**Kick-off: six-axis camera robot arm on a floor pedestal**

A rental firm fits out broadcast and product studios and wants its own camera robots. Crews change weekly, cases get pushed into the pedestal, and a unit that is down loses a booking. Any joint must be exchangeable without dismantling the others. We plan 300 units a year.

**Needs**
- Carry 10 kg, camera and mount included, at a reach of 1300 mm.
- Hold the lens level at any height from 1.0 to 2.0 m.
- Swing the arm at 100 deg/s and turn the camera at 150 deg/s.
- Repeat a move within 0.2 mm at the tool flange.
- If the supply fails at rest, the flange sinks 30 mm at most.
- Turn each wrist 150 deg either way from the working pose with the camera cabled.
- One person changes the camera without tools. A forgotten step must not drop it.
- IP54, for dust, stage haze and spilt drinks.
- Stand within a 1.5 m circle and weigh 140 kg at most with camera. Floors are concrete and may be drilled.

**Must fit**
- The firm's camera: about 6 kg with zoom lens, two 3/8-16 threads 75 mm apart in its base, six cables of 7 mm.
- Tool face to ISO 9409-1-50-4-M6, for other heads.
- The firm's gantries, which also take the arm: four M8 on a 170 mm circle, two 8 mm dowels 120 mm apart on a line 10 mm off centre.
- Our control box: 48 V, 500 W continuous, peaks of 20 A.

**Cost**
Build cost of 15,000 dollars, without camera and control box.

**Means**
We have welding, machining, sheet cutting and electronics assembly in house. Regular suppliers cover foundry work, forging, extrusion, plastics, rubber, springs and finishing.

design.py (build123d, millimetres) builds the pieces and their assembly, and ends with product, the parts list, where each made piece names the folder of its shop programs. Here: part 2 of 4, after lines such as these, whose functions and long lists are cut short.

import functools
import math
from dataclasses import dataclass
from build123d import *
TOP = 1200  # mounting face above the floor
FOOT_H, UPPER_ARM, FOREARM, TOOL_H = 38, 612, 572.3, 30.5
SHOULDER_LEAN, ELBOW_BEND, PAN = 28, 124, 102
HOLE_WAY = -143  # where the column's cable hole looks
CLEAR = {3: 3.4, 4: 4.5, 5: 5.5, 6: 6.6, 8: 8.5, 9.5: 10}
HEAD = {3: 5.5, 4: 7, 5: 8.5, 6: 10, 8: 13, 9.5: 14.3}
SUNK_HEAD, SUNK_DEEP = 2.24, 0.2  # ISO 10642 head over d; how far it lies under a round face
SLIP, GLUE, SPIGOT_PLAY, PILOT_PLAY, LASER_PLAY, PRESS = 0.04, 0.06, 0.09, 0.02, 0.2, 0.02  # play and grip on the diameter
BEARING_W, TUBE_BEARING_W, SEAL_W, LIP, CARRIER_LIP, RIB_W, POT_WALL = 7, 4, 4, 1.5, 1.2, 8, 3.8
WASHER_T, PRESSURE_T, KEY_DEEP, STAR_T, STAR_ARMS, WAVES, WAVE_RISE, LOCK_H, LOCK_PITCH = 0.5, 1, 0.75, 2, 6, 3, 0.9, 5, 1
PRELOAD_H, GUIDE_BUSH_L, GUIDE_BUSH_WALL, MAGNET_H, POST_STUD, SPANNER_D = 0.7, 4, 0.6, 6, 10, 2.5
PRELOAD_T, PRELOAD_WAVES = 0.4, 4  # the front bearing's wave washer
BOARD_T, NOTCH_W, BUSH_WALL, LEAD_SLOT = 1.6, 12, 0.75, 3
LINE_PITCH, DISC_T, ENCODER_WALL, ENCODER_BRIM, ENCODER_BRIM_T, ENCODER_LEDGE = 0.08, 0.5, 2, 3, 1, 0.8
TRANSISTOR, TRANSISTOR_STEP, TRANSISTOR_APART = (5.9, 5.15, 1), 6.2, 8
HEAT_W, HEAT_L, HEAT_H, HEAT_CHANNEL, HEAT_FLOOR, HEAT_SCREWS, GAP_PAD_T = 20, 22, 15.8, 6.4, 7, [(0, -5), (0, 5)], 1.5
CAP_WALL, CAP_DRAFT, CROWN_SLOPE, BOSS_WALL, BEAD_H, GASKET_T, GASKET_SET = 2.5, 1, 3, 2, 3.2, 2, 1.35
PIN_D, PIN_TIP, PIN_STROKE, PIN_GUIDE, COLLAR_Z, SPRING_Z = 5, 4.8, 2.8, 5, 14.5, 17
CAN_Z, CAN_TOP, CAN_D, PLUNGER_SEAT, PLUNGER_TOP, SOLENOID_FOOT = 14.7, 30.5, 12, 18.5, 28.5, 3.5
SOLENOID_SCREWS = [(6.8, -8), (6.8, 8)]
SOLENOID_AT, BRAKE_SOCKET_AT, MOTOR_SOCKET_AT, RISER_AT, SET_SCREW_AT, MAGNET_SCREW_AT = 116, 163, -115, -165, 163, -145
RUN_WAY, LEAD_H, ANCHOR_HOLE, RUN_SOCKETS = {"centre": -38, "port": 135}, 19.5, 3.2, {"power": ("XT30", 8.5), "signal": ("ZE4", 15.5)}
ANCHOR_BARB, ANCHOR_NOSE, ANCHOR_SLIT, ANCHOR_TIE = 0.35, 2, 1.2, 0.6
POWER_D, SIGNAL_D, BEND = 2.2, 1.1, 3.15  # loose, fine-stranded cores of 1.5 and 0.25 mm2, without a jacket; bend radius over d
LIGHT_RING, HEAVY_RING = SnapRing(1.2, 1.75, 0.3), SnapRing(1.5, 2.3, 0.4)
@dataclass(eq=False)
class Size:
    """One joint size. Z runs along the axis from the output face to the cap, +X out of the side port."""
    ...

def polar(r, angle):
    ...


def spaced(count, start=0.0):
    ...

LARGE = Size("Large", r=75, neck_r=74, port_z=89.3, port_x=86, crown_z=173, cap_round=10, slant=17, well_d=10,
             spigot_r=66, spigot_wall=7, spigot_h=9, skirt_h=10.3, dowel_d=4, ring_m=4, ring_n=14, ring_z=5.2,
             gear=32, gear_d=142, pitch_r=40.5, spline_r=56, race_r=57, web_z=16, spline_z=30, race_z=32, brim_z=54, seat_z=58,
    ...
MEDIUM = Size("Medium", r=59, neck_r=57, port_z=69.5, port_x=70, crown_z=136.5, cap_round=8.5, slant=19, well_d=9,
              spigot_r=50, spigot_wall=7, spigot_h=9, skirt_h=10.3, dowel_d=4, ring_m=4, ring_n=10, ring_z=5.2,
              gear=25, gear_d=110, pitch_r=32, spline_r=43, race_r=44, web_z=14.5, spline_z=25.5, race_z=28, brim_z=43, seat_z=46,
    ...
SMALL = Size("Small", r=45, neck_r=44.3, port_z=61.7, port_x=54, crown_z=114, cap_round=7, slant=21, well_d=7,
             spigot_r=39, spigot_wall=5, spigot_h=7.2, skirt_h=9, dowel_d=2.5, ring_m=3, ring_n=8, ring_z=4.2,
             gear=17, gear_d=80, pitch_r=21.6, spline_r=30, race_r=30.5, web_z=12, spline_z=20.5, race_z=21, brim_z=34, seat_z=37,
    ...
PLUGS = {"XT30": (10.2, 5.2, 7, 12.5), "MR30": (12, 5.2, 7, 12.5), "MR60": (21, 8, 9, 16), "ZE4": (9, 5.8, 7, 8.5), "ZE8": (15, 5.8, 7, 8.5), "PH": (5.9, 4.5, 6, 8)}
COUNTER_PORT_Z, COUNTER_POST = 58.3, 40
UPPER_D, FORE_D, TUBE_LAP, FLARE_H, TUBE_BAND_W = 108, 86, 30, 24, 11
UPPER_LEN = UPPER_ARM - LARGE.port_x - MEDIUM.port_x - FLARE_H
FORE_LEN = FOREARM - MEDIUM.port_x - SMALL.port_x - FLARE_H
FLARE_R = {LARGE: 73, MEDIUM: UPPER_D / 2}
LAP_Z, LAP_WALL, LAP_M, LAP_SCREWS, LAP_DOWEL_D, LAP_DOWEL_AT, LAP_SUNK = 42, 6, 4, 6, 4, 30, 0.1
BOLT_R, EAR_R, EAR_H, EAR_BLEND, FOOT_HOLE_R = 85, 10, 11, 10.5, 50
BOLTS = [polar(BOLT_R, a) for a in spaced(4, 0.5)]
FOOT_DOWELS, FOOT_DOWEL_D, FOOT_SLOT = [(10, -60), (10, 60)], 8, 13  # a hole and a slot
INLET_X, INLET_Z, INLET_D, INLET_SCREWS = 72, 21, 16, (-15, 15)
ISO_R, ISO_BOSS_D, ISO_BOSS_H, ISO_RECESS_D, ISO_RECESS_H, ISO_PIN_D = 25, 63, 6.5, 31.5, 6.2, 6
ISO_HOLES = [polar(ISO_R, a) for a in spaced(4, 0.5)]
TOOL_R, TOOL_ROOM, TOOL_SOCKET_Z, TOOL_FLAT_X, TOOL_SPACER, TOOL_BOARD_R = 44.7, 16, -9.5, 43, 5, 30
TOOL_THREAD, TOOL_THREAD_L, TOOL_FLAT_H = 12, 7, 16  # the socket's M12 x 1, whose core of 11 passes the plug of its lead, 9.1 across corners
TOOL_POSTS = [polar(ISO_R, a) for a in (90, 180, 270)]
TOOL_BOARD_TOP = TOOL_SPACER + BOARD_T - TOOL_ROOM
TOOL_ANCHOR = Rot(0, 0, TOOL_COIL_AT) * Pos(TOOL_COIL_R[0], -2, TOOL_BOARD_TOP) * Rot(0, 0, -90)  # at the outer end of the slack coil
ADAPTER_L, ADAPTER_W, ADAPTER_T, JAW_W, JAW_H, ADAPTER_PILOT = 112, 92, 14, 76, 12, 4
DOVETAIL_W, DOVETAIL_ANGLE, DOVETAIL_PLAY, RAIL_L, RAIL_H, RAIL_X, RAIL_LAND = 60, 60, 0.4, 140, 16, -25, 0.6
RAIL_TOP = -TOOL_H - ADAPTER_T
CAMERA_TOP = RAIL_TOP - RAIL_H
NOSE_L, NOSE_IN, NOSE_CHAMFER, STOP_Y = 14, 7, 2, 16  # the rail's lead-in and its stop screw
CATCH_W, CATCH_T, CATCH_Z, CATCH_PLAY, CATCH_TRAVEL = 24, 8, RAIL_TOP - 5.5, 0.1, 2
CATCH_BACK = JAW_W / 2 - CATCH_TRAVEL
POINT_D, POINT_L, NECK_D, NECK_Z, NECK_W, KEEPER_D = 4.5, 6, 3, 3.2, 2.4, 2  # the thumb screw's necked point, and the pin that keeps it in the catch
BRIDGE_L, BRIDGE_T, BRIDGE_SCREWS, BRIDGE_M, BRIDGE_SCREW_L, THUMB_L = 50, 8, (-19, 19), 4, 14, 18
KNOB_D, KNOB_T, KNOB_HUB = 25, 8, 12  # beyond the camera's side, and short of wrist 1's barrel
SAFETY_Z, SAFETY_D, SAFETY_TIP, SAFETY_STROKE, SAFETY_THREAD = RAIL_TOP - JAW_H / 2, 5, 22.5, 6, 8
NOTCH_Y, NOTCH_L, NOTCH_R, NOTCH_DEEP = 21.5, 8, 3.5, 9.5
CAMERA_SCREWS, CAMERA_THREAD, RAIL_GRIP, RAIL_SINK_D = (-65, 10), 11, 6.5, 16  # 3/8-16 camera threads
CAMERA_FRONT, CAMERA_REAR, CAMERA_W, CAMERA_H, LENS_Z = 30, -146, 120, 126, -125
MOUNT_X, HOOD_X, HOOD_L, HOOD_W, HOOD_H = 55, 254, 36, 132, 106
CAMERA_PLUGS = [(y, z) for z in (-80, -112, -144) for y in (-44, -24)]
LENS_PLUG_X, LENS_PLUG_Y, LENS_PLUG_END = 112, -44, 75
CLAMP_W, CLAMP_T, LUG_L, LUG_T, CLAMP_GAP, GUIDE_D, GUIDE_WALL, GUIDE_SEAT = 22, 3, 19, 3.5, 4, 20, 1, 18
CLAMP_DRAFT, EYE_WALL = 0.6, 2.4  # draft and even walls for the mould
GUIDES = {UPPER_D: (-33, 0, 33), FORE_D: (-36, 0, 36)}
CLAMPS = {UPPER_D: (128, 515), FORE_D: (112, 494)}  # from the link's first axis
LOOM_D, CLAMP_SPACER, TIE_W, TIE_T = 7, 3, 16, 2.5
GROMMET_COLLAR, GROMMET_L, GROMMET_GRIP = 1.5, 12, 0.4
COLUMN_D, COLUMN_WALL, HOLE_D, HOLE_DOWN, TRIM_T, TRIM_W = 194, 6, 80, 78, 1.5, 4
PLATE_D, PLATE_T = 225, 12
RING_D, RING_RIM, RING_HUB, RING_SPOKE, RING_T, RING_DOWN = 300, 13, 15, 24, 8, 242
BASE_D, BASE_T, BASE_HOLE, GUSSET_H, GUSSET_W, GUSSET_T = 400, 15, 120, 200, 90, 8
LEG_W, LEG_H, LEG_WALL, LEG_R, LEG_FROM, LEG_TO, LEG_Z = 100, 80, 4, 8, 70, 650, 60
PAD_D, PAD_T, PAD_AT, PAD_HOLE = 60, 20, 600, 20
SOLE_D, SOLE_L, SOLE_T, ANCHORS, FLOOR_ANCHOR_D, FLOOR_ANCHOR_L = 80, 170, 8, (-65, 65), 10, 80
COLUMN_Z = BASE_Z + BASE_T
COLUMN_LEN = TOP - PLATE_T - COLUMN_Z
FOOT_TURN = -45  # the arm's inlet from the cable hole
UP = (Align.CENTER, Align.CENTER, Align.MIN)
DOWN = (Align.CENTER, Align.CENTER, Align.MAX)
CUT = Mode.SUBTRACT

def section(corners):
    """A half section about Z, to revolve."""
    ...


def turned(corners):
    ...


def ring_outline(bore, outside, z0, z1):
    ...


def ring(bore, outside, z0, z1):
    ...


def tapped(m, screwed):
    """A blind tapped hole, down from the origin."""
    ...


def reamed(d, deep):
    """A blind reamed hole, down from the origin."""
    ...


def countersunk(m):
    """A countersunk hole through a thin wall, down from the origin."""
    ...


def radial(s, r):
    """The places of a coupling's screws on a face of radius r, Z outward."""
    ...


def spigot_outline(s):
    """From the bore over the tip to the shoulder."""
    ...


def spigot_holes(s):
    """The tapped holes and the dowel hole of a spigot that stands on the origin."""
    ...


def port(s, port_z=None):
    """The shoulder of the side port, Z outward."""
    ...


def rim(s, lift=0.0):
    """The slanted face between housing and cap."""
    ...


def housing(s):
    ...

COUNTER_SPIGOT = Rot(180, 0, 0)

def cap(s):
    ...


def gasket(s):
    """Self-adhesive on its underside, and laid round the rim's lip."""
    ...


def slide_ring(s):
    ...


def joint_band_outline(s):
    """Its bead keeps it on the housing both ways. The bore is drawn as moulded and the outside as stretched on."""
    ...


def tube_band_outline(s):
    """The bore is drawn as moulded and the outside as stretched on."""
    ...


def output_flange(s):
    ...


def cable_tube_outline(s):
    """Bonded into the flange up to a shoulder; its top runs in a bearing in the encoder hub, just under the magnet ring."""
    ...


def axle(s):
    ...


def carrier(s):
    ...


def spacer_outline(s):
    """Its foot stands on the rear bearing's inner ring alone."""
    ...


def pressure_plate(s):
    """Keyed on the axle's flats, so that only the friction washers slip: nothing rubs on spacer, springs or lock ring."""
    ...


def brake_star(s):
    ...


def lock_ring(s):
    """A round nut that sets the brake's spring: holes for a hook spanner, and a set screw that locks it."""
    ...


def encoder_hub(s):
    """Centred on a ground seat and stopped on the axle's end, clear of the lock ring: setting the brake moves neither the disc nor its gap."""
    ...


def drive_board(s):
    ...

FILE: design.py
def bearing_ring(bore, outside, width, outer):
    ridge = (outside - bore) / 8
    r, middle, play, gap = bore / 2 + 1.25 * ridge, width / 2, 0.04 * outer, 0.25 * outer
    parting = [(r + gap, 0), (r + gap, middle - ridge - 0.5), (r + play, middle - ridge), (r + ridge + play, middle), (r + play, middle + ridge), (r + gap, middle + ridge + 0.5), (r + gap, width)]
    seat_r = (outside if outer else bore) / 2
    return turned([*parting, (seat_r, width), (seat_r, 0)])


def axle_bearing(s, outer):
    return bearing_ring(s.axle_d, s.bearing_d, BEARING_W, outer)


def tube_bearing(s, outer):
    return bearing_ring(s.tube_end_d, s.tube_bearing_d, TUBE_BEARING_W, outer)


def brake_washer(s):
    return ring(s.axle_d + 0.1, s.axle_d + 9, 0, WASHER_T)


def wave_spring(bore, outside, thickness, height, waves):
    """One turn with a gap, at its working height."""
    with BuildPart() as part:
        for k in range(1, 8 * waves):
            angle, z = 45 * k / waves, height / 2 + (height - thickness) / 2 * math.cos(math.radians(45 * k))
            with BuildSketch(Plane((*polar((bore + outside) / 4, angle), z), (*polar(1, angle), 0), (*polar(1, angle - 90), 0))):
                Rectangle((outside - bore) / 2, thickness)
        loft()
    return part.part


def brake_spring(s):
    return wave_spring(s.axle_d + 0.3, s.axle_d + 9, s.wave_t, s.wave_t + WAVE_RISE, WAVES)


def preload_spring(s):
    return wave_spring(s.bearing_d - 4.6, s.bearing_d - 0.4, PRELOAD_T, PRELOAD_H, PRELOAD_WAVES)


def snap_ring(bore, size):
    """It lies under the origin."""
    with BuildPart() as part:
        revolve(section(ring_outline(bore, bore + 2 * size.width, -size.t, 0)), Axis.Z, 345)
    return part.part


def cam_ring(s):
    return snap_ring(s.nose_d - 2 * s.nose_ring.deep, s.nose_ring)


def carrier_ring(s):
    return snap_ring(s.bearing_d + 2 * (HEAVY_RING.deep - HEAVY_RING.width), HEAVY_RING)


def slit_bush(corners):
    """Slit along +X, to be snapped round leads that have their plugs on."""
    with BuildPart() as part:
        revolve(section(corners), Axis.Z)
        Box(20, 0.2, 400, align=(Align.MIN, Align.CENTER, Align.CENTER), mode=CUT)
    return part.part


def guide_bush(s):
    """Keeps the leads off a mouth of the cable tube, which lies on the origin."""
    bore_r, r, lip_r = s.tube_bore / 2 - GUIDE_BUSH_WALL, s.tube_bore / 2 + PRESS, s.tube_end_d / 2 - 0.2
    return slit_bush([(bore_r, -GUIDE_BUSH_L, 0.2), (r, -GUIDE_BUSH_L, 0.2), (r, 0), (lip_r, 0), (lip_r, 0.8), (bore_r, 0.8, 0.5)])


def lead_bush(s):
    """Sheathes the phase leads from the motor's pot to the board, and keeps them off the brake star."""
    bore_r, r, low, collar, top = s.lead_hole / 2, s.lead_hole / 2 + BUSH_WALL + PRESS, s.pot_z + 0.5, s.carrier_z + 0.8, s.board_z - 0.2
    return slit_bush([(bore_r, low), (r, low, 0.3), (r, s.carrier_z), (r + 1, s.carrier_z), (r + 1, collar), (r, collar), (r, top), (bore_r, top)])


def anchor_post(height):
    """A nylon post whose split peg snaps through a board."""
    peg_r, tip = ANCHOR_HOLE / 2, -BOARD_T - ANCHOR_NOSE
    with BuildPart() as part:
        revolve(section([(0, tip), (peg_r - 0.4, tip), (peg_r + ANCHOR_BARB, -BOARD_T - 0.3), (peg_r + ANCHOR_BARB, -BOARD_T), (peg_r, -BOARD_T), (peg_r, 0), (2.25, 0), (2.25, height), (0, height)]), Axis.Z)
        with Locations((0, 0, tip)):
            Box(6, ANCHOR_SLIT, 7, align=UP, mode=CUT)
    return part.part


def lead_anchor(height, width):
    """Its tie grips the leads, which run along X, so that their twist ends here and not in the contacts."""
    high = 2 * SIGNAL_D
    with BuildPart() as part:
        add(anchor_post(height - high / 2 - 0.2))
        with BuildSketch(Plane.YZ):
            with Locations((0, height)):
                RectangleRounded(width + 2 * ANCHOR_TIE, high + 2 * ANCHOR_TIE, SIGNAL_D / 2 + ANCHOR_TIE)
                RectangleRounded(width, high, SIGNAL_D / 2, mode=CUT)
        extrude(amount=1.5, both=True)
    return part.part


def encoder_disc(s):
    return ring(2 * s.encoder_r, 2 * s.disc_r, s.disc_z, s.disc_z + DISC_T)


def magnet_screw_place(s, r):
    return Rot(0, 0, MAGNET_SCREW_AT) * Pos(r, 0, s.tube_top - 2.5) * Rot(0, 90, 0)


def magnet_ring(s):
    """It tells which turn the motor is in, and the optical disc the fine angle. It stands on the tube bearing's inner ring, and a set screw holds it."""
    bore_r, recess_r, nose_z = s.tube_end_d / 2, s.encoder_r + 0.5, s.tube_bearing_z + TUBE_BEARING_W
    with BuildPart() as part:
        revolve(section([(bore_r, nose_z, 0.2), (bore_r + 0.8, nose_z), (bore_r + 0.8, nose_z + 0.5), (recess_r, nose_z + 0.5), (recess_r, s.magnet_z), (s.magnet_r, s.magnet_z),
                         (s.magnet_r, s.tube_top), (bore_r, s.tube_top)]), Axis.Z)
        with Locations(magnet_screw_place(s, 0)):
            Cylinder(1.5, s.magnet_r + 1, align=UP, mode=CUT)
    return part.part


def make_solenoid():
    """A pull solenoid on a foot; its pin stands on the origin, guided just above the star, and +X points away from the axle."""
    bore_r = (PIN_D + GLUE) / 2
    with BuildPart() as part:
        with Locations((6.8, 0)):
            Box(6, 22, SOLENOID_FOOT, align=UP)
            Box(6, 9, CAN_Z + 1, align=UP)
        with BuildSketch(Plane.XY.offset(PIN_TIP)):
            with Locations((2.5, 0)):
                RectangleRounded(12, 9, 3)
        extrude(amount=PIN_GUIDE)
        with Locations(*SOLENOID_SCREWS):
            Cylinder(CLEAR[3] / 2, 10, mode=CUT)
        with Locations((0, 0, CAN_Z)):
            Cylinder(CAN_D / 2, CAN_TOP - CAN_Z, align=UP)
        add(turned([(0, 0), (bore_r, 0), (bore_r, SPRING_Z), (1.53, SPRING_Z), (1.53, PLUNGER_SEAT), (3.05, PLUNGER_SEAT), (3.05, PLUNGER_TOP), (0, PLUNGER_TOP)]), mode=CUT)
    return part.part


def make_brake_pin():
    return turned([(0, PIN_TIP), (PIN_D / 2, PIN_TIP, 0.3), (PIN_D / 2, COLLAR_Z), (1.5, COLLAR_Z), (1.5, PLUNGER_SEAT + PIN_STROKE), (3, PLUNGER_SEAT + PIN_STROKE), (3, PLUNGER_TOP), (0, PLUNGER_TOP)])


def block(length, width, height):
    with BuildPart() as part:
        Box(length, width, height, align=UP)
    return part.part


@functools.cache
def socket(kind):
    """A shrouded header with its key slot."""
    length, width, height, _ = PLUGS[kind]
    with BuildPart() as part:
        Box(length, width, height, align=UP)
        with Locations((0, 0, 1.5)):
            Box(length - 1.4, width - 1.4, height, align=UP, mode=CUT)
            with Locations((0, width / 2)):
                Box(2, 2, height, align=UP, mode=CUT)
    return part.part


@functools.cache
def plug(kind):
    """The power and signal plugs pass the smallest cable tube, one after the other."""
    length, width, height, mated = PLUGS[kind]
    with BuildPart() as part:
        with BuildSketch(Plane.XY.offset(height)):
            RectangleRounded(length, width, 1.5)
        extrude(amount=mated - height)
        with Locations((0, 0, 1.5)):
            Box(length - 1.4 + PRESS, width - 1.4 + PRESS, mated - 1.5, align=UP)
            with Locations((0, width / 2 - 0.7)):
                Box(1.8, 1.4, mated - 1.5, align=UP)
    return part.part


@functools.cache
def post(length, stud):
    """A hexagon spacer M3, with a stud below and a tapped hole above."""
    with BuildPart() as part:
        with BuildSketch():
            RegularPolygon(2.75, 6, major_radius=False)
        extrude(amount=length)
        Cylinder(1.5, stud, align=DOWN)
        with Locations((0, 0, length)):
            Cylinder(1.5, 8, align=DOWN, mode=CUT)
    return part.part


@functools.cache
def cap_screw(m, length, high=None):
    """ISO 4762, or with a low head."""
    head, high = HEAD[m], high or m
    with BuildPart() as part:
        revolve(section([(0, -length), (m / 2, -length, 0.12 * m), (m / 2, 0), (head / 2, 0), (head / 2, high, 0.09 * m), (0, high)]), Axis.Z)
        with BuildSketch(Plane.XY.offset(high)):
            RegularPolygon(0.41 * m, 6, major_radius=False)
        extrude(amount=-0.55 * high, mode=CUT)
    return part.part


@functools.cache
def sunk_screw(m, length):
    """ISO 10642."""
    r = SUNK_HEAD * m / 2
    with BuildPart() as part:
        revolve(section([(0, -length), (m / 2, -length, 0.1 * m), (m / 2, m / 2 - r), (r, 0), (0, 0)]), Axis.Z)
        with BuildSketch():
            RegularPolygon(0.32 * m, 6, major_radius=False)
        extrude(amount=-0.4 * m, mode=CUT)
    return part.part


def make_cap_screw():
    """With its captive sealing washer."""
    with BuildPart() as part:
        with Locations((0, 0, WASHER_T)):
            add(cap_screw(3, 8))
        Cylinder(3, WASHER_T, align=UP)
    return part.part


def set_screw(m, length):
    with BuildPart() as part:
        revolve(section([(0, -length), (m / 2, -length, 0.12 * m), (m / 2, 0), (0, 0)]), Axis.Z)
        with BuildSketch():
            RegularPolygon(m / 4, 6, major_radius=False)
        extrude(amount=-0.39 * length, mode=CUT)
    return part.part


def dowel(d, length):
    return turned([(0, 0), (d / 2, 0, 0.1 * d), (d / 2, length, 0.1 * d), (0, length)])


# ================================================================ arm tubes, foot and tool flange
def flare_outline(s, tube_d, end):
    """The flared end of a tube, from a port of size s; the tube's other end fits a port of size end."""
    r, lap_r = FLARE_R[s], end.spigot_r - GLUE / 2
    return [(lap_r - LAP_WALL, FLARE_H - 3), (s.spigot_r - 2, s.floor_z + 0.7), (s.spigot_r, s.floor_z + 0.7), (s.spigot_r, 0, 0.4), (r, 0, 0.3), (r, TUBE_BAND_W + 2, 1),
            (tube_d / 2 + 4, FLARE_H - 5), (tube_d / 2, FLARE_H - 1), (tube_d / 2, FLARE_H), (lap_r, FLARE_H), (lap_r, FLARE_H + TUBE_LAP, 0.8), (lap_r - LAP_WALL, FLARE_H + TUBE_LAP, 0.5)]


def lap_places(r, tube_length=None):
    """The places of a lap's dowel and screws at radius r, Z outward: on the flare, or on a tube of that length."""
    piece = Pos(0, 0, tube_length + FLARE_H) * Rot(180, 0, 0) if tube_length else Pos()
    return [piece * Rot(0, 0, a) * Pos(r, 0, LAP_Z) * Rot(0, 90, 0) for a in (LAP_DOWEL_AT, *spaced(LAP_SCREWS))]


def flare(s, tube_d, end):
    with BuildPart() as part:
        revolve(section(flare_outline(s, tube_d, end)), Axis.Z)
        with Locations(*radial(s, FLARE_R[s])):
            add(countersunk(s.ring_m), mode=CUT)
        pin, *screws = lap_places(end.spigot_r + 1)
        for places, hole in (([pin], LAP_DOWEL_D + 0.02), (screws, LAP_M)):
            with Locations(*places):
                Cylinder(hole / 2, LAP_WALL + 3, align=DOWN, mode=CUT)
    return part.part


def make_shoulder_flare():
    return flare(LARGE, UPPER_D, MEDIUM)


def make_elbow_flare():
    return flare(MEDIUM, FORE_D, SMALL)


def tube_outline(d, length, end):
    seat_r, raw_r, far = end.spigot_r, end.spigot_r - 0.5, length - TUBE_LAP - 1
    return [(seat_r, 0, 0.4), (d / 2, 0), (d / 2, length), (seat_r, length, 0.4), (seat_r, far), (raw_r, far - 0.5), (raw_r, end.floor_z + 1), (seat_r, end.floor_z + 0.5)]


def arm_tube(d, length, end):
    """Its screwed end lies on the origin."""
    with BuildPart() as part:
        revolve(section(tube_outline(d, length, end)), Axis.Z)
        with Locations(*radial(end, d / 2)):
            add(countersunk(end.ring_m), mode=CUT)
        pin, *screws = lap_places(d / 2 - LAP_SUNK, length)
        with Locations(pin):
            Cylinder(LAP_DOWEL_D / 2, 16, mode=CUT)
        with Locations(*screws):
            add(countersunk(LAP_M), mode=CUT)
    return part.part


def make_upper_tube():
    return arm_tube(UPPER_D, UPPER_LEN, MEDIUM)


def make_forearm_tube():
    return arm_tube(FORE_D, FORE_LEN, SMALL)


def foot_outline(ear_r):
    s = LARGE
    spigot = [(r, z + FOOT_H, *c) for r, z, *c in spigot_outline(s)]
    return [(FOOT_HOLE_R, 0), (ear_r, 0), (ear_r, EAR_H), (s.r, EAR_H), (s.r, FOOT_H, 0.5), *spigot[::-1], (s.neck_bore_r, EAR_H + 2), (FOOT_HOLE_R, EAR_H + 2)]


def ear_sketch():
    with BuildSketch() as sketch:
        Circle(LARGE.r)
        for angle in (45, 135):
            SlotCenterToCenter(2 * BOLT_R, 2 * EAR_R, rotation=angle)
        fillet([v for v in sketch.vertices() if math.hypot(v.X, v.Y) < LARGE.r + 0.1 and abs(abs(v.X) - abs(v.Y)) < 2 * EAR_R], EAR_BLEND - 2)
    return sketch.sketch


def dowel_slot():
    with BuildSketch() as sketch:
        with Locations(FOOT_DOWELS[1]):
            SlotOverall(FOOT_SLOT, FOOT_DOWEL_D + 0.05, rotation=90)
    return sketch.sketch


INLET = Plane((INLET_X, 0, INLET_Z), x_dir=(0, 1, 0), z_dir=(1, 0, 0)).location


def make_foot():
    with BuildPart() as part:
        revolve(section([c for c in foot_outline(LARGE.r) if c[1] != EAR_H]), Axis.Z)
        extrude(ear_sketch(), amount=EAR_H)
        Cylinder(FOOT_HOLE_R, FOOT_H, mode=CUT)
        with Locations(*BOLTS):
            Cylinder(CLEAR[8] / 2, 3 * EAR_H, mode=CUT)
        with Locations(Pos(*FOOT_DOWELS[0]) * Rot(180, 0, 0)):
            add(reamed(FOOT_DOWEL_D + 0.05, 8.5), mode=CUT)
        extrude(dowel_slot(), amount=8.5, mode=CUT)
        with Locations((0, 0, FOOT_H)):
            add(spigot_holes(LARGE), mode=CUT)
        with Locations(INLET):
            Box(60, 2 * FOOT_H + 10, 10, align=UP, mode=CUT)
            Cylinder(INLET_D / 2 - 1, 30, mode=CUT)
            with Locations(*[(y, 0) for y in INLET_SCREWS]):
                add(tapped(3, 6), mode=CUT)
    return part.part


def make_inlet():
    """A bulkhead housing of the 3A size with its lever; Z out of the foot."""
    with BuildPart() as part:
        with BuildSketch():
            RectangleRounded(38, 28, 4)
            with Locations(*[(y, 0) for y in INLET_SCREWS]):
                Circle(CLEAR[3] / 2, mode=CUT)
        extrude(amount=4)
        with BuildSketch():
            RectangleRounded(23, 25, 3)
        extrude(amount=24)
        with Locations((0, 0, 24)):
            Box(17, 19, 12, align=DOWN, mode=CUT)
        with Locations((0, 0, 17)):
            with Locations((0, 13.5), (0, -13.5)):
                Box(9, 2, 12)
            with Locations((0, 0, -3)):
                add(Rot(90, 0, 0) * (ring(0, 5, 14, 15.5) + ring(0, 5, -15.5, -14)))  # the lever's pivots
    return part.part


GLAND = Pos(0, 0, 47) * Rot(0, 0, -35) * Rot(0, 90, 0)


def make_inlet_plug():
    """The angled hood with its gland."""
    with BuildPart() as part:
        with Locations((0, 0, 24)):
            Box(17 + PRESS, 19 + PRESS, 12, align=DOWN)
        with BuildSketch(Plane.XY.offset(24)):
            RectangleRounded(25, 25, 4)
        extrude(amount=36)
        fillet(part.faces().sort_by(Axis.Z)[-1].edges(), 3)
        with Locations(GLAND):
            add(turned([(0, 5), (9, 5), (9, 20), (7.5, 20), (7.5, 22), (9, 22), (9, 34, 3), (0, 34)]))
        for z, high in ((16, 4), (22, 6)):
            with BuildSketch(Plane(GLAND).offset(z)):
                RegularPolygon(9.5, 6, major_radius=False)
            extrude(amount=high)
    return part.part


def make_ferrite():
    """Two shells, with a seam and two snaps."""
    with BuildPart() as part:
        Box(30, 30, 34)
        fillet(part.edges().filter_by(Axis.Z), 4)
        with Locations((15, 0), (-15, 0)):
            Box(2, 0.8, 34, mode=CUT)
        with Locations((15, 0, 9), (15, 0, -9)):
            Box(3, 8, 6)
        Cylinder(ARM_CABLE_D / 2 - 0.2, 40, mode=CUT)
    return part.part


def tool_flange_outline():
    s = SMALL
    return [(0, ISO_RECESS_H - TOOL_H), (ISO_RECESS_D / 2, ISO_RECESS_H - TOOL_H), (ISO_RECESS_D / 2, -TOOL_H, 0.5), (ISO_BOSS_D / 2, -TOOL_H, 0.6), (ISO_BOSS_D / 2, ISO_BOSS_H - TOOL_H),
            (TOOL_R, ISO_BOSS_H - TOOL_H, 2.5), (TOOL_R, 0, 0.3), *spigot_outline(s)[::-1], (s.neck_bore_r, -TOOL_ROOM), (0, -TOOL_ROOM)]


TOOL_SOCKET = Plane((TOOL_FLAT_X, 0, TOOL_SOCKET_Z), x_dir=(0, 1, 0), z_dir=(1, 0, 0)).location


def make_tool_flange():
    with BuildPart() as part:
        revolve(section(tool_flange_outline()), Axis.Z)
        add(spigot_holes(SMALL), mode=CUT)
        with Locations(*[Pos(x, y, -TOOL_H) * Rot(180, 0, 0) for x, y in ISO_HOLES]):
            add(tapped(6, 16 - ADAPTER_GRIP), mode=CUT)
        with Locations(Pos(ISO_R, 0, -TOOL_H) * Rot(180, 0, 0)):
            add(reamed(ISO_PIN_D + 0.02, ISO_RECESS_H), mode=CUT)
        with Locations(*[(x, y, -TOOL_ROOM) for x, y in TOOL_POSTS]):
            add(tapped(3, 6.4), mode=CUT)
        with Locations(TOOL_SOCKET):
            Box(40, TOOL_FLAT_H, 5, align=UP, mode=CUT)
            Cylinder(TOOL_THREAD / 2, 22, mode=CUT)
    return part.part


def make_tool_board():
    with BuildPart() as part:
        Cylinder(TOOL_BOARD_R, BOARD_T, align=UP)
        with Locations(*TOOL_POSTS):
            Cylinder(1.6, 4 * BOARD_T, mode=CUT)
        with Locations(TOOL_ANCHOR * Pos(0, 0, -TOOL_BOARD_TOP)):
            Cylinder(ANCHOR_HOLE / 2, 4 * BOARD_T, mode=CUT)
    return part.part


def make_tool_socket():
    """An eight-pin M8 socket under its cap: 24 V, 0 V, two outputs, two digital and two analogue inputs."""
    r = TOOL_THREAD / 2
    return turned([(0, -TOOL_THREAD_L), (r, -TOOL_THREAD_L, 0.4), (r, 0), (r + 1, 0), (r + 1, 2, 0.5), (4, 2), (4, 3), (5, 3), (5, 9, 1.5), (0, 9)])


# ================================================================ camera and its mount
def flank(z):
    """Half the rail's width at a height."""
    return DOVETAIL_W / 2 + (z - RAIL_TOP) / math.tan(math.radians(DOVETAIL_ANGLE))


def dovetail(low, play=0.0):
    """The play lies on the catch's side: clamped, the rail bears on the roof and the far flank."""
    with BuildSketch(Plane.YZ) as sketch:
        Polygon((-flank(RAIL_TOP), RAIL_TOP), (-flank(low), low), (flank(low) + play, low), (flank(RAIL_TOP) + play, RAIL_TOP), align=None)
    return sketch.sketch


def beside(x, y, z):
    """A place on a side of the adapter, Z outward."""
    return Plane((x, y, z), x_dir=(1, 0, 0), z_dir=(0, y, 0)).location


THUMB, SAFETY = beside(0, CATCH_BACK, CATCH_Z), beside(0, -JAW_W / 2, SAFETY_Z)
BRIDGE_HOLES = [beside(x, JAW_W / 2, SAFETY_Z) for x in BRIDGE_SCREWS]
KEEPER = Pos((NECK_D + KEEPER_D + CATCH_PLAY) / 2, CATCH_BACK - POINT_L + NECK_Z, CATCH_Z)
STOP = Pos(-(ADAPTER_L + HEAD[4]) / 2, STOP_Y, RAIL_TOP)
CATCH_TOE = flank(CATCH_Z - CATCH_T / 2) + RAIL_LAND
ADAPTER_GRIP, STOP_L = 7.8, 8

def make_camera_adapter():
    """Both jaws are fixed, so the camera hangs in them even with the catch open."""
    with BuildPart() as part:
        with BuildSketch(Plane.XY.offset(RAIL_TOP)):
            RectangleRounded(ADAPTER_L, ADAPTER_W, 8)
        extrude(amount=ADAPTER_T)
        with Locations((0, 0, RAIL_TOP)):
            Box(ADAPTER_L, JAW_W, JAW_H, align=DOWN)
        revolve(section([(0, -TOOL_H), ((ISO_RECESS_D - SLIP) / 2, -TOOL_H), ((ISO_RECESS_D - SLIP) / 2, ADAPTER_PILOT - TOOL_H, 0.5), (0, ADAPTER_PILOT - TOOL_H)]), Axis.Z)
        extrude(dovetail(RAIL_TOP - JAW_H, DOVETAIL_PLAY), amount=ADAPTER_L, both=True, mode=CUT)
        with Locations(*[(x, y, -TOOL_H - ADAPTER_GRIP) for x, y in ISO_HOLES]):
            Cylinder(CLEAR[6] / 2, 40, mode=CUT)
            Cylinder(5.5, 20, align=DOWN, mode=CUT)
        with Locations((ISO_R, 0, -TOOL_H)):
            add(reamed(ISO_PIN_D, 6), mode=CUT)
        with BuildSketch(Plane(THUMB)):
            SlotOverall(CATCH_W + CATCH_PLAY, CATCH_T + CATCH_PLAY)
        extrude(amount=JAW_W / 4, both=True, mode=CUT)
        with Locations(*BRIDGE_HOLES):
            Cylinder(BRIDGE_M / 2, JAW_W / 4, align=DOWN, mode=CUT)
        with Locations(SAFETY):
            Cylinder(SAFETY_THREAD / 2, JAW_W / 4, align=DOWN, mode=CUT)  # M8 x 1 for the plunger
    return part.part


def make_camera_catch():
    """A moving piece of the near jaw. The thumb screw pushes it straight onto the flank: 0.5 N m give 400 N, which wedge the rail up with 460 N."""
    with BuildPart() as part:
        with BuildSketch(Plane(THUMB)):
            SlotOverall(CATCH_W, CATCH_T)
        extrude(amount=CATCH_TOE - CATCH_BACK)
        extrude(dovetail(CAMERA_TOP), amount=CATCH_W, both=True, mode=CUT)
        with Locations(THUMB):
            Cylinder((POINT_D + CATCH_PLAY) / 2, POINT_L, align=DOWN, mode=CUT)
        with Locations(KEEPER):
            Cylinder(KEEPER_D / 2, 2 * CATCH_T, mode=CUT)
    return part.part


def make_catch_bridge():
    """The thumb screw's nut; the catch opens up to it, so neither can be lost."""
    with BuildPart() as part:
        with Locations((0, (JAW_W + BRIDGE_T) / 2, SAFETY_Z)):
            Box(BRIDGE_L, BRIDGE_T, JAW_H)
        for places, d in (([THUMB], 6), (BRIDGE_HOLES, CLEAR[BRIDGE_M])):
            with Locations(*places):
                Cylinder(d / 2, 4 * BRIDGE_T, mode=CUT)
    return part.part


def rail_sketch():
    """Seen from above: the nose tapers, finds the jaws and pushes the safety pin back."""
    half, rear, nose = DOVETAIL_W / 2 - RAIL_LAND, RAIL_X - RAIL_L / 2, RAIL_X + RAIL_L / 2
    with BuildSketch() as sketch:
        Polygon((rear, -half), (nose - NOSE_L, -half), (nose, NOSE_IN - half), (nose, half - NOSE_IN), (nose - NOSE_L, half), (rear, half), align=None)
    return sketch.sketch


def make_camera_rail():
    """A dovetail on the camera's base. It slides in up to its stop screw, and the safety pin drops into a notch, whichever way the camera faces."""
    with BuildPart() as part:
        extrude(Pos(0, 0, CAMERA_TOP) * rail_sketch(), amount=RAIL_H)
        with Locations(Pos(RAIL_X + RAIL_L / 2, 0, RAIL_TOP) * Rot(0, 45, 0)):
            Box(4 * NOSE_CHAMFER, DOVETAIL_W, NOSE_CHAMFER * math.sqrt(2), mode=CUT)
        extrude(dovetail(CAMERA_TOP), amount=RAIL_L, both=True, mode=Mode.INTERSECT)
        with Locations(*[(x, 0, CAMERA_TOP + RAIL_GRIP) for x in CAMERA_SCREWS]):
            Cylinder(CLEAR[9.5] / 2, 40, mode=CUT)
            Cylinder(RAIL_SINK_D / 2, 20, align=UP, mode=CUT)
        with BuildSketch(Plane.XY.offset(RAIL_TOP - NOTCH_DEEP)):
            with Locations(*[(0, side * (NOTCH_Y + 10)) for side in (1, -1)]):
                RectangleRounded(NOTCH_L, 20, NOTCH_R)
        extrude(amount=RAIL_H, mode=CUT)
        with Locations(STOP):
            add(tapped(4, STOP_L), mode=CUT)
    return part.part


def make_thumb_screw():
    tip, r = -THUMB_L, POINT_D / 2
    neck = [(r, tip + NECK_Z - NECK_W / 2), (NECK_D / 2, tip + NECK_Z - NECK_W / 2), (NECK_D / 2, tip + NECK_Z + NECK_W / 2), (r, tip + NECK_Z + NECK_W / 2)]
    with BuildPart() as part:
        revolve(section([(0, tip), (r, tip, 0.4), *neck, (r, tip + POINT_L + 0.3), (3, tip + POINT_L + 0.3, 0.5), (3, 0), (5.5, 0), (5.5, KNOB_HUB),
                         (KNOB_D / 2, KNOB_HUB, 1.5), (KNOB_D / 2, KNOB_HUB + KNOB_T, 1.5), (0, KNOB_HUB + KNOB_T)]), Axis.Z)
        with PolarLocations(KNOB_D / 2 + 2, 7):
            Cylinder(4, 70, mode=CUT)
    return part.part


def make_safety_plunger():
    """The body of a sprung index plunger; the spring inside is left out."""
    with BuildPart() as part:
        revolve(section([(0, -SAFETY_THREAD), (SAFETY_THREAD / 2, -SAFETY_THREAD, 0.6), (SAFETY_THREAD / 2, 0), (5.5, 0), (5.5, 9), (0, 9)]), Axis.Z)
        with BuildSketch(Plane.XY.offset(9)):
            RegularPolygon(5, 6, major_radius=False)
        extrude(amount=5)
        Cylinder((SAFETY_D + SLIP) / 2, 40, mode=CUT)
    return part.part


def make_safety_pin():
    """With the red knob that draws it back."""
    tip = SAFETY_TIP - JAW_W / 2
    return turned([(0, tip), (SAFETY_D / 2, tip, 0.5), (SAFETY_D / 2, 14), (5, 14), (5, 20), (8, 23), (8, 27, 1.5), (0, 27)])


def make_camera():
    """A box camera that hangs by its base, with screwed side covers, panels, vents, keys, battery plate and lens mount."""
    length, middle, z = CAMERA_FRONT - CAMERA_REAR, (CAMERA_FRONT + CAMERA_REAR) / 2, CAMERA_TOP - CAMERA_H / 2
    cover_x, cover_z, cover_l, cover_h = middle, z + 3, length - 14, CAMERA_H - 22
    with BuildPart() as part:
        with Locations((middle, 0, z)):
            Box(length, CAMERA_W, CAMERA_H)
        chamfer(part.edges().filter_by(Axis.Y).group_by(Axis.X)[-1].sort_by(Axis.Z)[0], 14)
        fillet(part.edges(), 5)
        for side in (1, -1):
            face = beside(cover_x, side * CAMERA_W / 2, cover_z)
            with BuildSketch(Plane(face)):
                RectangleRounded(cover_l, cover_h, 6)
                RectangleRounded(cover_l - 2, cover_h - 2, 5, mode=CUT)
            extrude(amount=-1, mode=CUT)  # the cover's seam
            with Locations(face):
                with GridLocations(cover_l - 13, cover_h - 13, 2, 2):
                    add(ring(4.5, 6.5, -1.5, 1), mode=CUT)  # its screws
                    Box(3, 0.8, 2, mode=CUT)
            with Locations((0, side * CAMERA_W / 2, 0)):
                with Locations((-62, 0, z + 4)):
                    Box(62, 6, 78)
                with Locations(*[(-132 + 7 * k, 0, z + 12) for k in range(5)]):
                    Box(3, 4, 56, mode=CUT)
                with Locations(*[(x, 0, z + k) for x in (-16, 8) for k in (0, 24)]):
                    Cylinder(5, 6, rotation=(90, 0, 0))
                with Locations(*[(-4, 0, z - 14 - 5 * k) for k in range(5)]):
                    Box(34, 4, 2.5, mode=CUT)
                with Locations((-76, 0, z - 42)):
                    Box(88, 3, 6, mode=CUT)
        with Locations((CAMERA_REAR, 22, z)):
            Box(16, 58, 100)
        with Locations(*[Pos(CAMERA_REAR - 8, y, z + k) * Rot(0, 90, 0) for y, k in ((38, 30), (38, -30), (6, 0))]):
            Cylinder(5, 8, mode=CUT)  # the battery's three studs hook in here
        with Locations((CAMERA_REAR - 8, 38, z)):
            Box(6, 14, 26, mode=CUT)  # its contacts
        with Locations(Pos(0, 0, LENS_Z) * Rot(0, 90, 0)):
            add(turned([(0, CAMERA_FRONT - 2), (46, CAMERA_FRONT - 2), (46, MOUNT_X - 10, 3), (38, MOUNT_X - 10), (38, MOUNT_X), (0, MOUNT_X)]))
        with Locations(*[(x, 0, CAMERA_TOP) for x in CAMERA_SCREWS]):
            Cylinder(9.5 / 2, CAMERA_THREAD, align=DOWN, mode=CUT)
        with Locations(*[Pos(CAMERA_REAR, y, z) * Rot(0, 90, 0) for y, z in CAMERA_PLUGS]):
            Cylinder(5, 16, mode=CUT)
    return part.part


def make_camera_plug():
    return turned([(0, -8), (5, -8), (5, 0), (7.2, 0), (7.2, 14, 1), (5, 14), (4, 34), (0, 34)])


def make_lens_mount():
    """The camera's lock ring round a PL bore of 54."""
    with BuildPart() as part:
        add(ring(54, 68, MOUNT_X, MOUNT_X + 16))
        with PolarLocations(35, 2, 40):
            with Locations((0, 0, MOUNT_X + 8)):
                Box(8, 6, 10)
    return part.part


def make_lens():
    """A servo zoom along Z: iris, zoom and focus rings, and the drive unit at its side."""
    with BuildPart() as part:
        revolve(section([(0, MOUNT_X), (27, MOUNT_X), (27, 72), (30, 72), (30, 108), (35, 114), (35, 124), (38, 124), (38, 136), (36, 136), (36, 142), (42, 150), (42, 176), (40, 176),
                         (40, 181), (46, 186), (46, 220), (44, 220), (44, 225), (48, 230), (48, 242), (50, 245), (50, HOOD_X + 12), (46, HOOD_X + 12), (44, HOOD_X + 4), (0, HOOD_X + 9)]), Axis.Z)
        for r, low, high in ((42, 153, 173), (46, 189, 217)):
            with PolarLocations(r, 24):
                with Locations((0, 0, low)):
                    Box(2, 3, high - low, align=UP, mode=CUT)
        with BuildPart(mode=Mode.PRIVATE) as drive:
            with BuildSketch(Plane.XY.offset(86)):
                with Locations((22, LENS_PLUG_Y)):
                    RectangleRounded(62, 48, 18)
            extrude(amount=62)
            fillet(drive.edges().filter_by(Plane.XY), 7)
        add(drive.part)
        with Locations(Pos(0, LENS_PLUG_Y, LENS_PLUG_X) * Rot(0, 90, 0)):
            add(turned([(0, 50), (6, 50), (6, 60, 1), (4.5, 60), (3, LENS_PLUG_END), (0, LENS_PLUG_END)]))  # the lead's plug
        with Locations(Pos(0, 0, 130) * Rot(0, -90, 0)):
            add(turned([(0, 36), (2, 36), (2, 44), (3.5, 44), (3.5, 52, 1), (0, 52)]))  # the ring's lever
    return part.part


def make_lens_hood():
    with BuildPart() as part:
        with BuildSketch(Plane.XY.offset(HOOD_X)):
            RectangleRounded(HOOD_H + 4, HOOD_W - 12, 34)
        with BuildSketch(Plane.XY.offset(HOOD_X + HOOD_L)):
            RectangleRounded(HOOD_H + 6, HOOD_W, 20)
        loft()
        with BuildSketch(Plane.XY.offset(HOOD_X + 12)):
            RectangleRounded(HOOD_H - 1, HOOD_W - 14, 27)
        with BuildSketch(Plane.XY.offset(HOOD_X + HOOD_L)):
            RectangleRounded(HOOD_H + 1, HOOD_W - 5, 18)
        loft(mode=CUT)
        add(ring(90, 108, HOOD_X - 7, HOOD_X + 1))  # the collar that clamps it on the lens
        with Locations(Pos(0, 0, HOOD_X - 3.5) * Rot(-90, 0, 0)):
            add(turned([(0, 52), (2, 52), (2, 57), (3.2, 57), (3.2, 64, 0.8), (0, 64)]))  # and its screw
        Cylinder(50, 2 * (HOOD_X + 13), mode=CUT)
    return part.part


# ================================================================ loom guides
def guide_r(d):
    return d / 2 + CLAMP_T + GUIDE_D / 2


def guide_len(d):
    return CLAMPS[d][1] - CLAMPS[d][0] - CLAMP_W + 2 * (GUIDE_SEAT - GROMMET_COLLAR)


def clamp_screw_place(d):
    return Pos(-d / 2 - CLAMP_T - LUG_L / 2, -CLAMP_GAP / 2 - LUG_T, 0) * Rot(90, 0, 0)


def guide_seats(d):
    """The guide tubes come in from +Z and stop on a lip."""
    with BuildPart() as part:
        with BuildSketch(Plane.XY.offset(CLAMP_W / 2 - GUIDE_SEAT)):
            with Locations(*[polar(guide_r(d), a) for a in GUIDES[d]]):
                Circle(GUIDE_D / 2 + 0.05)
        extrude(amount=GUIDE_SEAT + 1, taper=-CLAMP_DRAFT)
    return part.part


def clamp_moulding(d):
    """A slit band with eyes for the guide tubes on +X."""
    eyes = [polar(guide_r(d), a) for a in GUIDES[d]]
    with BuildPart() as part:
        with BuildSketch():
            Circle(d / 2 + CLAMP_T)
            with Locations(*eyes):
                Circle(GUIDE_D / 2 + EYE_WALL)
            with Locations((-d / 2 - (CLAMP_T + LUG_L) / 2, 0)):
                RectangleRounded(CLAMP_T + LUG_L, CLAMP_GAP + 2 * LUG_T, 2)
            fillet([v for v in vertices() if abs(math.hypot(v.X, v.Y) - d / 2 - CLAMP_T) < 0.01], 0.8)
            Circle(d / 2, mode=CUT)
            with Locations((-d / 2 - LUG_L / 2, 0)):
                Rectangle(2 * LUG_L, CLAMP_GAP, mode=CUT)
        extrude(amount=CLAMP_W / 2, taper=CLAMP_DRAFT)
        mirror(about=Plane.XY)
        add(guide_seats(d), mode=CUT)
        with Locations(*eyes):
            Cone(GUIDE_D / 2 - GUIDE_WALL - 0.2, GUIDE_D / 2 - GUIDE_WALL - 0.5, CLAMP_W, mode=CUT)  # the lip keeps the grommet in the tube
    return part.part


def loom_clamp(d):
    with BuildPart() as part:
        add(clamp_moulding(d))
        with Locations(clamp_screw_place(d)):
            Cylinder(CLEAR[5] / 2, 50, mode=CUT)
    return part.part


def make_guide_grommet():
    """Grips the two cables in each end of a guide tube, so that every loop of the loom keeps its length."""
    r = GUIDE_D / 2 - GUIDE_WALL + 0.1
    with BuildPart() as part:
        revolve(section([(0, 0), (GUIDE_D / 2, 0), (GUIDE_D / 2, GROMMET_COLLAR), (r, GROMMET_COLLAR), (r, GROMMET_L, 0.8), (0, GROMMET_L)]), Axis.Z)
        with BuildSketch():
            SlotCenterToCenter(LOOM_D, LOOM_D - GROMMET_GRIP, rotation=90)
        extrude(amount=GROMMET_L, mode=CUT)
    return part.part


def nut(across, m, height):
    with BuildPart() as part:
        with BuildSketch():
            RegularPolygon(across / 2, 6, major_radius=False)
            Circle(m / 2, mode=CUT)
        extrude(amount=height)
    return part.part


# ================================================================ pedestal
def make_column():
    with BuildPart() as part:
        revolve(section(ring_outline(COLUMN_D - 2 * COLUMN_WALL, COLUMN_D, 0, COLUMN_LEN)), Axis.Z)
        with Locations(Pos(0, 0, TOP - HOLE_DOWN - COLUMN_Z) * Rot(0, 90, 0)):
            Cylinder(HOLE_D / 2, COLUMN_D, align=UP, mode=CUT)
    return part.part


def disc_sketch(d, hole):
    with BuildSketch() as sketch:
        Circle(d / 2)
        Circle(hole / 2, mode=CUT)
    return sketch.sketch


def make_hole_trim():
    """A rubber U-section round the cable hole's edge."""
    bore, hole = COLUMN_D - 2 * COLUMN_WALL, Pos(0, 0, TOP - HOLE_DOWN - COLUMN_Z) * Rot(0, 90, 0)
    with BuildPart() as part:
        add(hole * ring(HOLE_D - 2 * TRIM_T, HOLE_D + 2 * TRIM_W, 0, COLUMN_D))
        add(Rot(0, 0, 180) * ring(bore - 2 * TRIM_T, COLUMN_D + 2 * TRIM_T, 0, COLUMN_LEN), mode=Mode.INTERSECT)
        add(make_column(), mode=CUT)
    return part.part


def make_top_plate():
    """It also closes the foot's underside."""
    with BuildPart() as part:
        Cylinder(PLATE_D / 2, PLATE_T, align=UP)
        with Locations(*BOLTS, *FOOT_DOWELS):
            Cylinder(4, 3 * PLATE_T, mode=CUT)
    return part.part


def cable_ring_sketch():
    with BuildSketch() as windows:
        Circle(RING_D / 2 - RING_RIM)
        Circle(COLUMN_D / 2 + RING_HUB, mode=CUT)
        for angle in (0, 90):
            Rectangle(RING_D, RING_SPOKE, rotation=angle, mode=CUT)
        fillet(windows.vertices(), 9)
    return disc_sketch(RING_D, COLUMN_D + 0.2) - windows.sketch


def make_cable_ring():
    with BuildPart() as part:
        extrude(cable_ring_sketch(), amount=RING_T)
    return part.part


def make_base_plate():
    with BuildPart() as part:
        extrude(disc_sketch(BASE_D, BASE_HOLE), amount=BASE_T)
    return part.part


def gusset_sketch():
    with BuildSketch() as sketch:
        Polygon((0, 12), (12, 0), (GUSSET_W, 0), (GUSSET_W, 15), (15, GUSSET_H), (0, GUSSET_H), align=None)
    return sketch.sketch


def make_gusset():
    with BuildPart() as part:
        extrude(gusset_sketch(), amount=GUSSET_T)
    return part.part


def make_leg():
    with BuildPart() as part:
        with BuildSketch(Plane.YZ.offset(LEG_FROM)):
            RectangleRounded(LEG_W, LEG_H, LEG_R)
            RectangleRounded(LEG_W - 2 * LEG_WALL, LEG_H - 2 * LEG_WALL, LEG_R - LEG_WALL, mode=CUT)
        extrude(amount=LEG_TO - LEG_FROM)
        with Locations((PAD_AT, 0, 0)):
            Cylinder(PAD_HOLE / 2, LEG_H, align=DOWN, mode=CUT)
    return part.part


def make_leg_plug():
    with BuildPart() as part:
        with BuildSketch(Plane.YZ):
            RectangleRounded(LEG_W, LEG_H, LEG_R)
        extrude(amount=4)
        with BuildSketch(Plane.YZ):
            RectangleRounded(LEG_W - 2 * LEG_WALL + 3 * PRESS, LEG_H - 2 * LEG_WALL + 3 * PRESS, LEG_R - LEG_WALL)
            RectangleRounded(LEG_W - 4 * LEG_WALL, LEG_H - 4 * LEG_WALL, 2, mode=CUT)
        extrude(amount=-18)
    return part.part


def make_foot_pad():
    with BuildPart() as part:
        extrude(disc_sketch(PAD_D, 16), amount=PAD_T)
    return part.part


def make_levelling_foot():
    """The bolt-down kind: its sole reaches out on both sides of the leg, and its stem swivels."""
    with BuildPart() as part:
        with BuildSketch():
            SlotOverall(SOLE_L, SOLE_D, rotation=90)
            with Locations(*[(0, y) for y in ANCHORS]):
                Circle(FLOOR_ANCHOR_D / 2 + 1, mode=CUT)
        extrude(amount=SOLE_T)
        revolve(section([(0, SOLE_T), (SOLE_D / 2 - 2, SOLE_T), (14, 18), (8, 18), (8, 90, 1), (0, 90)]), Axis.Z)
    return part.part


def make_floor_anchor():
    """A concrete screw with a flanged hexagon head; the length that is in the floor is left out."""
    with BuildPart() as part:
        revolve(section([(0, -SOLE_T), (FLOOR_ANCHOR_D / 2, -SOLE_T), (FLOOR_ANCHOR_D / 2, 0), (10, 0), (10, 2, 1), (0, 2)]), Axis.Z)
        with BuildSketch():
            RegularPolygon(7.5, 6, major_radius=False)
        extrude(amount=10)
    return part.part


# ================================================================ the made pieces by name
def cable_tube(s):
    return turned(cable_tube_outline(s))


def make_large_housing():
    return housing(LARGE)


def make_medium_housing():
    return housing(MEDIUM)


def make_small_housing():
    return housing(SMALL)


def make_large_cap():
    return cap(LARGE)


def make_medium_cap():
    return cap(MEDIUM)


def make_small_cap():
    return cap(SMALL)


def make_large_gasket():
    return gasket(LARGE)


def make_medium_gasket():
    return gasket(MEDIUM)


def make_small_gasket():
    return gasket(SMALL)


def make_large_slide_ring():
    return slide_ring(LARGE)


def make_medium_slide_ring():
    return slide_ring(MEDIUM)


def make_small_slide_ring():
    return slide_ring(SMALL)


def make_large_joint_band():
    return turned(joint_band_outline(LARGE))


def make_medium_joint_band():
    return turned(joint_band_outline(MEDIUM))


def make_small_joint_band():
    return turned(joint_band_outline(SMALL))


def make_large_tube_band():
    return turned(tube_band_outline(LARGE))


def make_medium_tube_band():
    return turned(tube_band_outline(MEDIUM))


def make_small_tube_band():
    return turned(tube_band_outline(SMALL))


def make_large_output_flange():
    return output_flange(LARGE)


def make_medium_output_flange():
    return output_flange(MEDIUM)


def make_small_output_flange():
    return output_flange(SMALL)


def make_large_cable_tube():
    return cable_tube(LARGE)


def make_medium_cable_tube():
    return cable_tube(MEDIUM)


def make_small_cable_tube():
    return cable_tube(SMALL)


def make_large_axle():
    return axle(LARGE)


def make_medium_axle():
    return axle(MEDIUM)


def make_small_axle():
    return axle(SMALL)


def make_large_carrier():
    return carrier(LARGE)


def make_medium_carrier():
    return carrier(MEDIUM)


def make_small_carrier():
    return carrier(SMALL)


def make_large_brake_spacer():
    return turned(spacer_outline(LARGE))


def make_medium_brake_spacer():
    return turned(spacer_outline(MEDIUM))


def make_small_brake_spacer():
    return turned(spacer_outline(SMALL))


def make_large_brake_star():
    return brake_star(LARGE)


def make_medium_brake_star():
    return brake_star(MEDIUM)


def make_small_brake_star():
    return brake_star(SMALL)


def make_large_lock_ring():
    return lock_ring(LARGE)


def make_medium_lock_ring():
    return lock_ring(MEDIUM)


def make_small_lock_ring():
    return lock_ring(SMALL)


def make_large_pressure_plate():
    return pressure_plate(LARGE)


def make_medium_pressure_plate():
    return pressure_plate(MEDIUM)


def make_small_pressure_plate():
    return pressure_plate(SMALL)


def make_large_encoder_hub():
    return encoder_hub(LARGE)


def make_medium_encoder_hub():
    return encoder_hub(MEDIUM)


def make_small_encoder_hub():
    return encoder_hub(SMALL)


def make_large_drive_board():
    return drive_board(LARGE)


def make_medium_drive_board():
    return drive_board(MEDIUM)


def make_small_drive_board():
    return drive_board(SMALL)


def make_upper_clamp():
    return loom_clamp(UPPER_D)


def make_upper_guide():
    return ring(GUIDE_D - 2 * GUIDE_WALL, GUIDE_D, 0, guide_len(UPPER_D))


def make_forearm_clamp():
    return loom_clamp(FORE_D)


def make_forearm_guide():
    return ring(GUIDE_D - 2 * GUIDE_WALL, GUIDE_D, 0, guide_len(FORE_D))


# ================================================================ where the links stand
def frame(origin, x, z):
    return Plane(origin, x, z).location


def lean(angle):
    return Vector(math.sin(math.radians(angle)), 0, math.cos(math.radians(angle)))


def at(place, x=0.0, y=0.0, z=0.0):
    return (place * Pos(x, y, z)).position


def way(place, x=0.0, y=0.0, z=1.0):
    return (at(place, x, y, z) - at(place)).normalized()


X, Y, Z = Vector(1, 0, 0), Vector(0, 1, 0), Vector(0, 0, 1)
UPPER_WAY, FORE_WAY = lean(SHOULDER_LEAN), lean(SHOULDER_LEAN + ELBOW_BEND)
PEDESTAL = Rot(0, 0, HOLE_WAY)
FOOT = PEDESTAL * Pos(0, 0, TOP) * Rot(0, 0, FOOT_TURN)
J1 = frame((0, 0, TOP + FOOT_H), Y, Z)
J2 = frame(at(J1 * port(LARGE)), UPPER_WAY, Y)
SHOULDER = at(J2, z=LARGE.port_z)
ELBOW = SHOULDER + UPPER_WAY * UPPER_ARM
J3 = frame(ELBOW - Y * MEDIUM.port_z, -UPPER_WAY, Y)
COUNTER = frame(at(J3), FORE_WAY, -Y)
FORE_START = at(COUNTER, z=COUNTER_PORT_Z)
J4 = frame(FORE_START + FORE_WAY * FOREARM + Y * SMALL.port_z, -FORE_WAY, -Y)
J5 = frame(at(J4) + Y * SMALL.port_x + X * SMALL.port_z, -Y, -X)
J6 = frame(at(J5) + X * SMALL.port_x - Z * SMALL.port_z, -X, Z)
TOOL = frame(at(J6), (*polar(1, PAN), 0), Z)
UPPER_ROOT, UPPER_END = J2 * port(LARGE), J3 * port(MEDIUM)
FORE_ROOT, FORE_END = COUNTER * port(MEDIUM, COUNTER_PORT_Z), J4 * port(SMALL)
LENS = TOOL * Pos(0, 0, LENS_Z) * Rot(0, 90, 0)
# Along each link from its first axis, +X to the side of the loom
UPPER_BACK, FORE_BACK = frame(SHOULDER, lean(SHOULDER_LEAN - 90), UPPER_WAY), frame(FORE_START, lean(SHOULDER_LEAN + ELBOW_BEND - 90), FORE_WAY)


@dataclass
class Joint:
    name: str
    size: Size
    place: Location  # of the housing
    output: Location  # of the output flange, and of the spigot in it
    case: str  # the body that the housing belongs to
    flange: str  # the body that the output belongs to
    rides: bool  # the housing turns, and the output stands on the link before
    drawn: float  # its angle from the upright, stretched pose
    travel: float = 360


JOINTS = [Joint("base", LARGE, J1, FOOT * Pos(0, 0, FOOT_H), "shoulder body", "frame", True, 0),
          Joint("shoulder", LARGE, J2, J1 * port(LARGE), "upper arm", "shoulder body", True, SHOULDER_LEAN),
          Joint("elbow", MEDIUM, J3, COUNTER * COUNTER_SPIGOT, "upper arm", "forearm", False, ELBOW_BEND, 160),  # its drive turns 360 each way, but here the wrist meets the shoulder
          Joint("wrist 1", SMALL, J4, J5 * port(SMALL), "forearm", "wrist body 1", False, 62),
          Joint("wrist 2", SMALL, J5, J6 * port(SMALL), "wrist body 1", "wrist body 2", False, 0),
          Joint("wrist 3", SMALL, J6, TOOL, "wrist body 2", "tool", False, PAN)]


# ================================================================ copies, joins and order of assembly
PLACES, BODIES, JOINS = {}, {"frame": []}, []


def put(piece, body, place):
    """Notes a copy of a piece on a body, and gives its name."""
    PLACES.setdefault(piece, []).append(place)
    BODIES.setdefault(body, []).append(name := f"{piece}-{len(PLACES[piece])}")
    return name


def copies(piece, shape):
    return [place * shape for place in PLACES[piece]]


def join(how, base, *others):
    JOINS.extend([other, base, how] for other in others)


def step(names, source=None, travel=200):
    names = [names] if isinstance(names, str) else list(names)
    return {"put": names} if source is None else {"put": names, "from": source, "travel": travel}


def laid(name, how="opened"):
    """Slide rings are sprung open; rubber bands are whole, and stretched over the barrel."""
    return {"put": [name], "in_place": how}


def group(name, steps):
    return {"group": name, "steps": steps}


def screw_ring(s, body, place, r):
    """The ring of countersunk screws of one coupling, each driven from outside: the longest that stays within the spigot's wall."""
    length = max(size for size in (8, 10, 12) if size <= r - SUNK_DEEP - s.neck_bore_r)
    spots = [place * spot for spot in radial(s, r - SUNK_DEEP)]
    return [step(put(f"Coupling screw M{s.ring_m}x{length}", body, spot), way(spot), 14) for spot in spots]


def close_with_cap(s, body, case, place):
    up, under = way(place), s.boss_under
    j_gasket, j_cap = put(f"{s.name} gasket", body, place * rim(s).location), put(f"{s.name} cap", body, place)
    screws = [put("Cap screw", body, place * Pos(x, y, under + CAP_WALL)) for x, y in s.posts]
    join("glue", case, j_gasket)
    return [step(j_gasket, up, 90), step(j_cap, up, 90), step(screws, up, 30)]


def cool_bridge(j):
    """The bridge's transistors, and the steps that put heat block and gap pads under them."""
    s, up = j.size, way(j.place)
    on = lambda piece, *spot: put(piece, j.case, j.place * s.bridge * Pos(*spot))
    sink, screws = on("Heat block", 0, 0), [on("Heat block screw", x, y, HEAT_FLOOR) for x, y in HEAT_SCREWS]
    pads = [on("Gap pad", side * (HEAT_W + HEAT_CHANNEL) / 4, 0, HEAT_H) for side in (1, -1)]
    transistors = [on("Bridge transistor", side * TRANSISTOR_STEP, k * TRANSISTOR_APART, s.board_post - TRANSISTOR[2]) for side in (1, -1) for k in (-1, 0, 1)]
    join("glue", sink, *pads)
    return transistors, [step(sink, up, 90), step(screws, up, 90), step(pads, up, 90)]
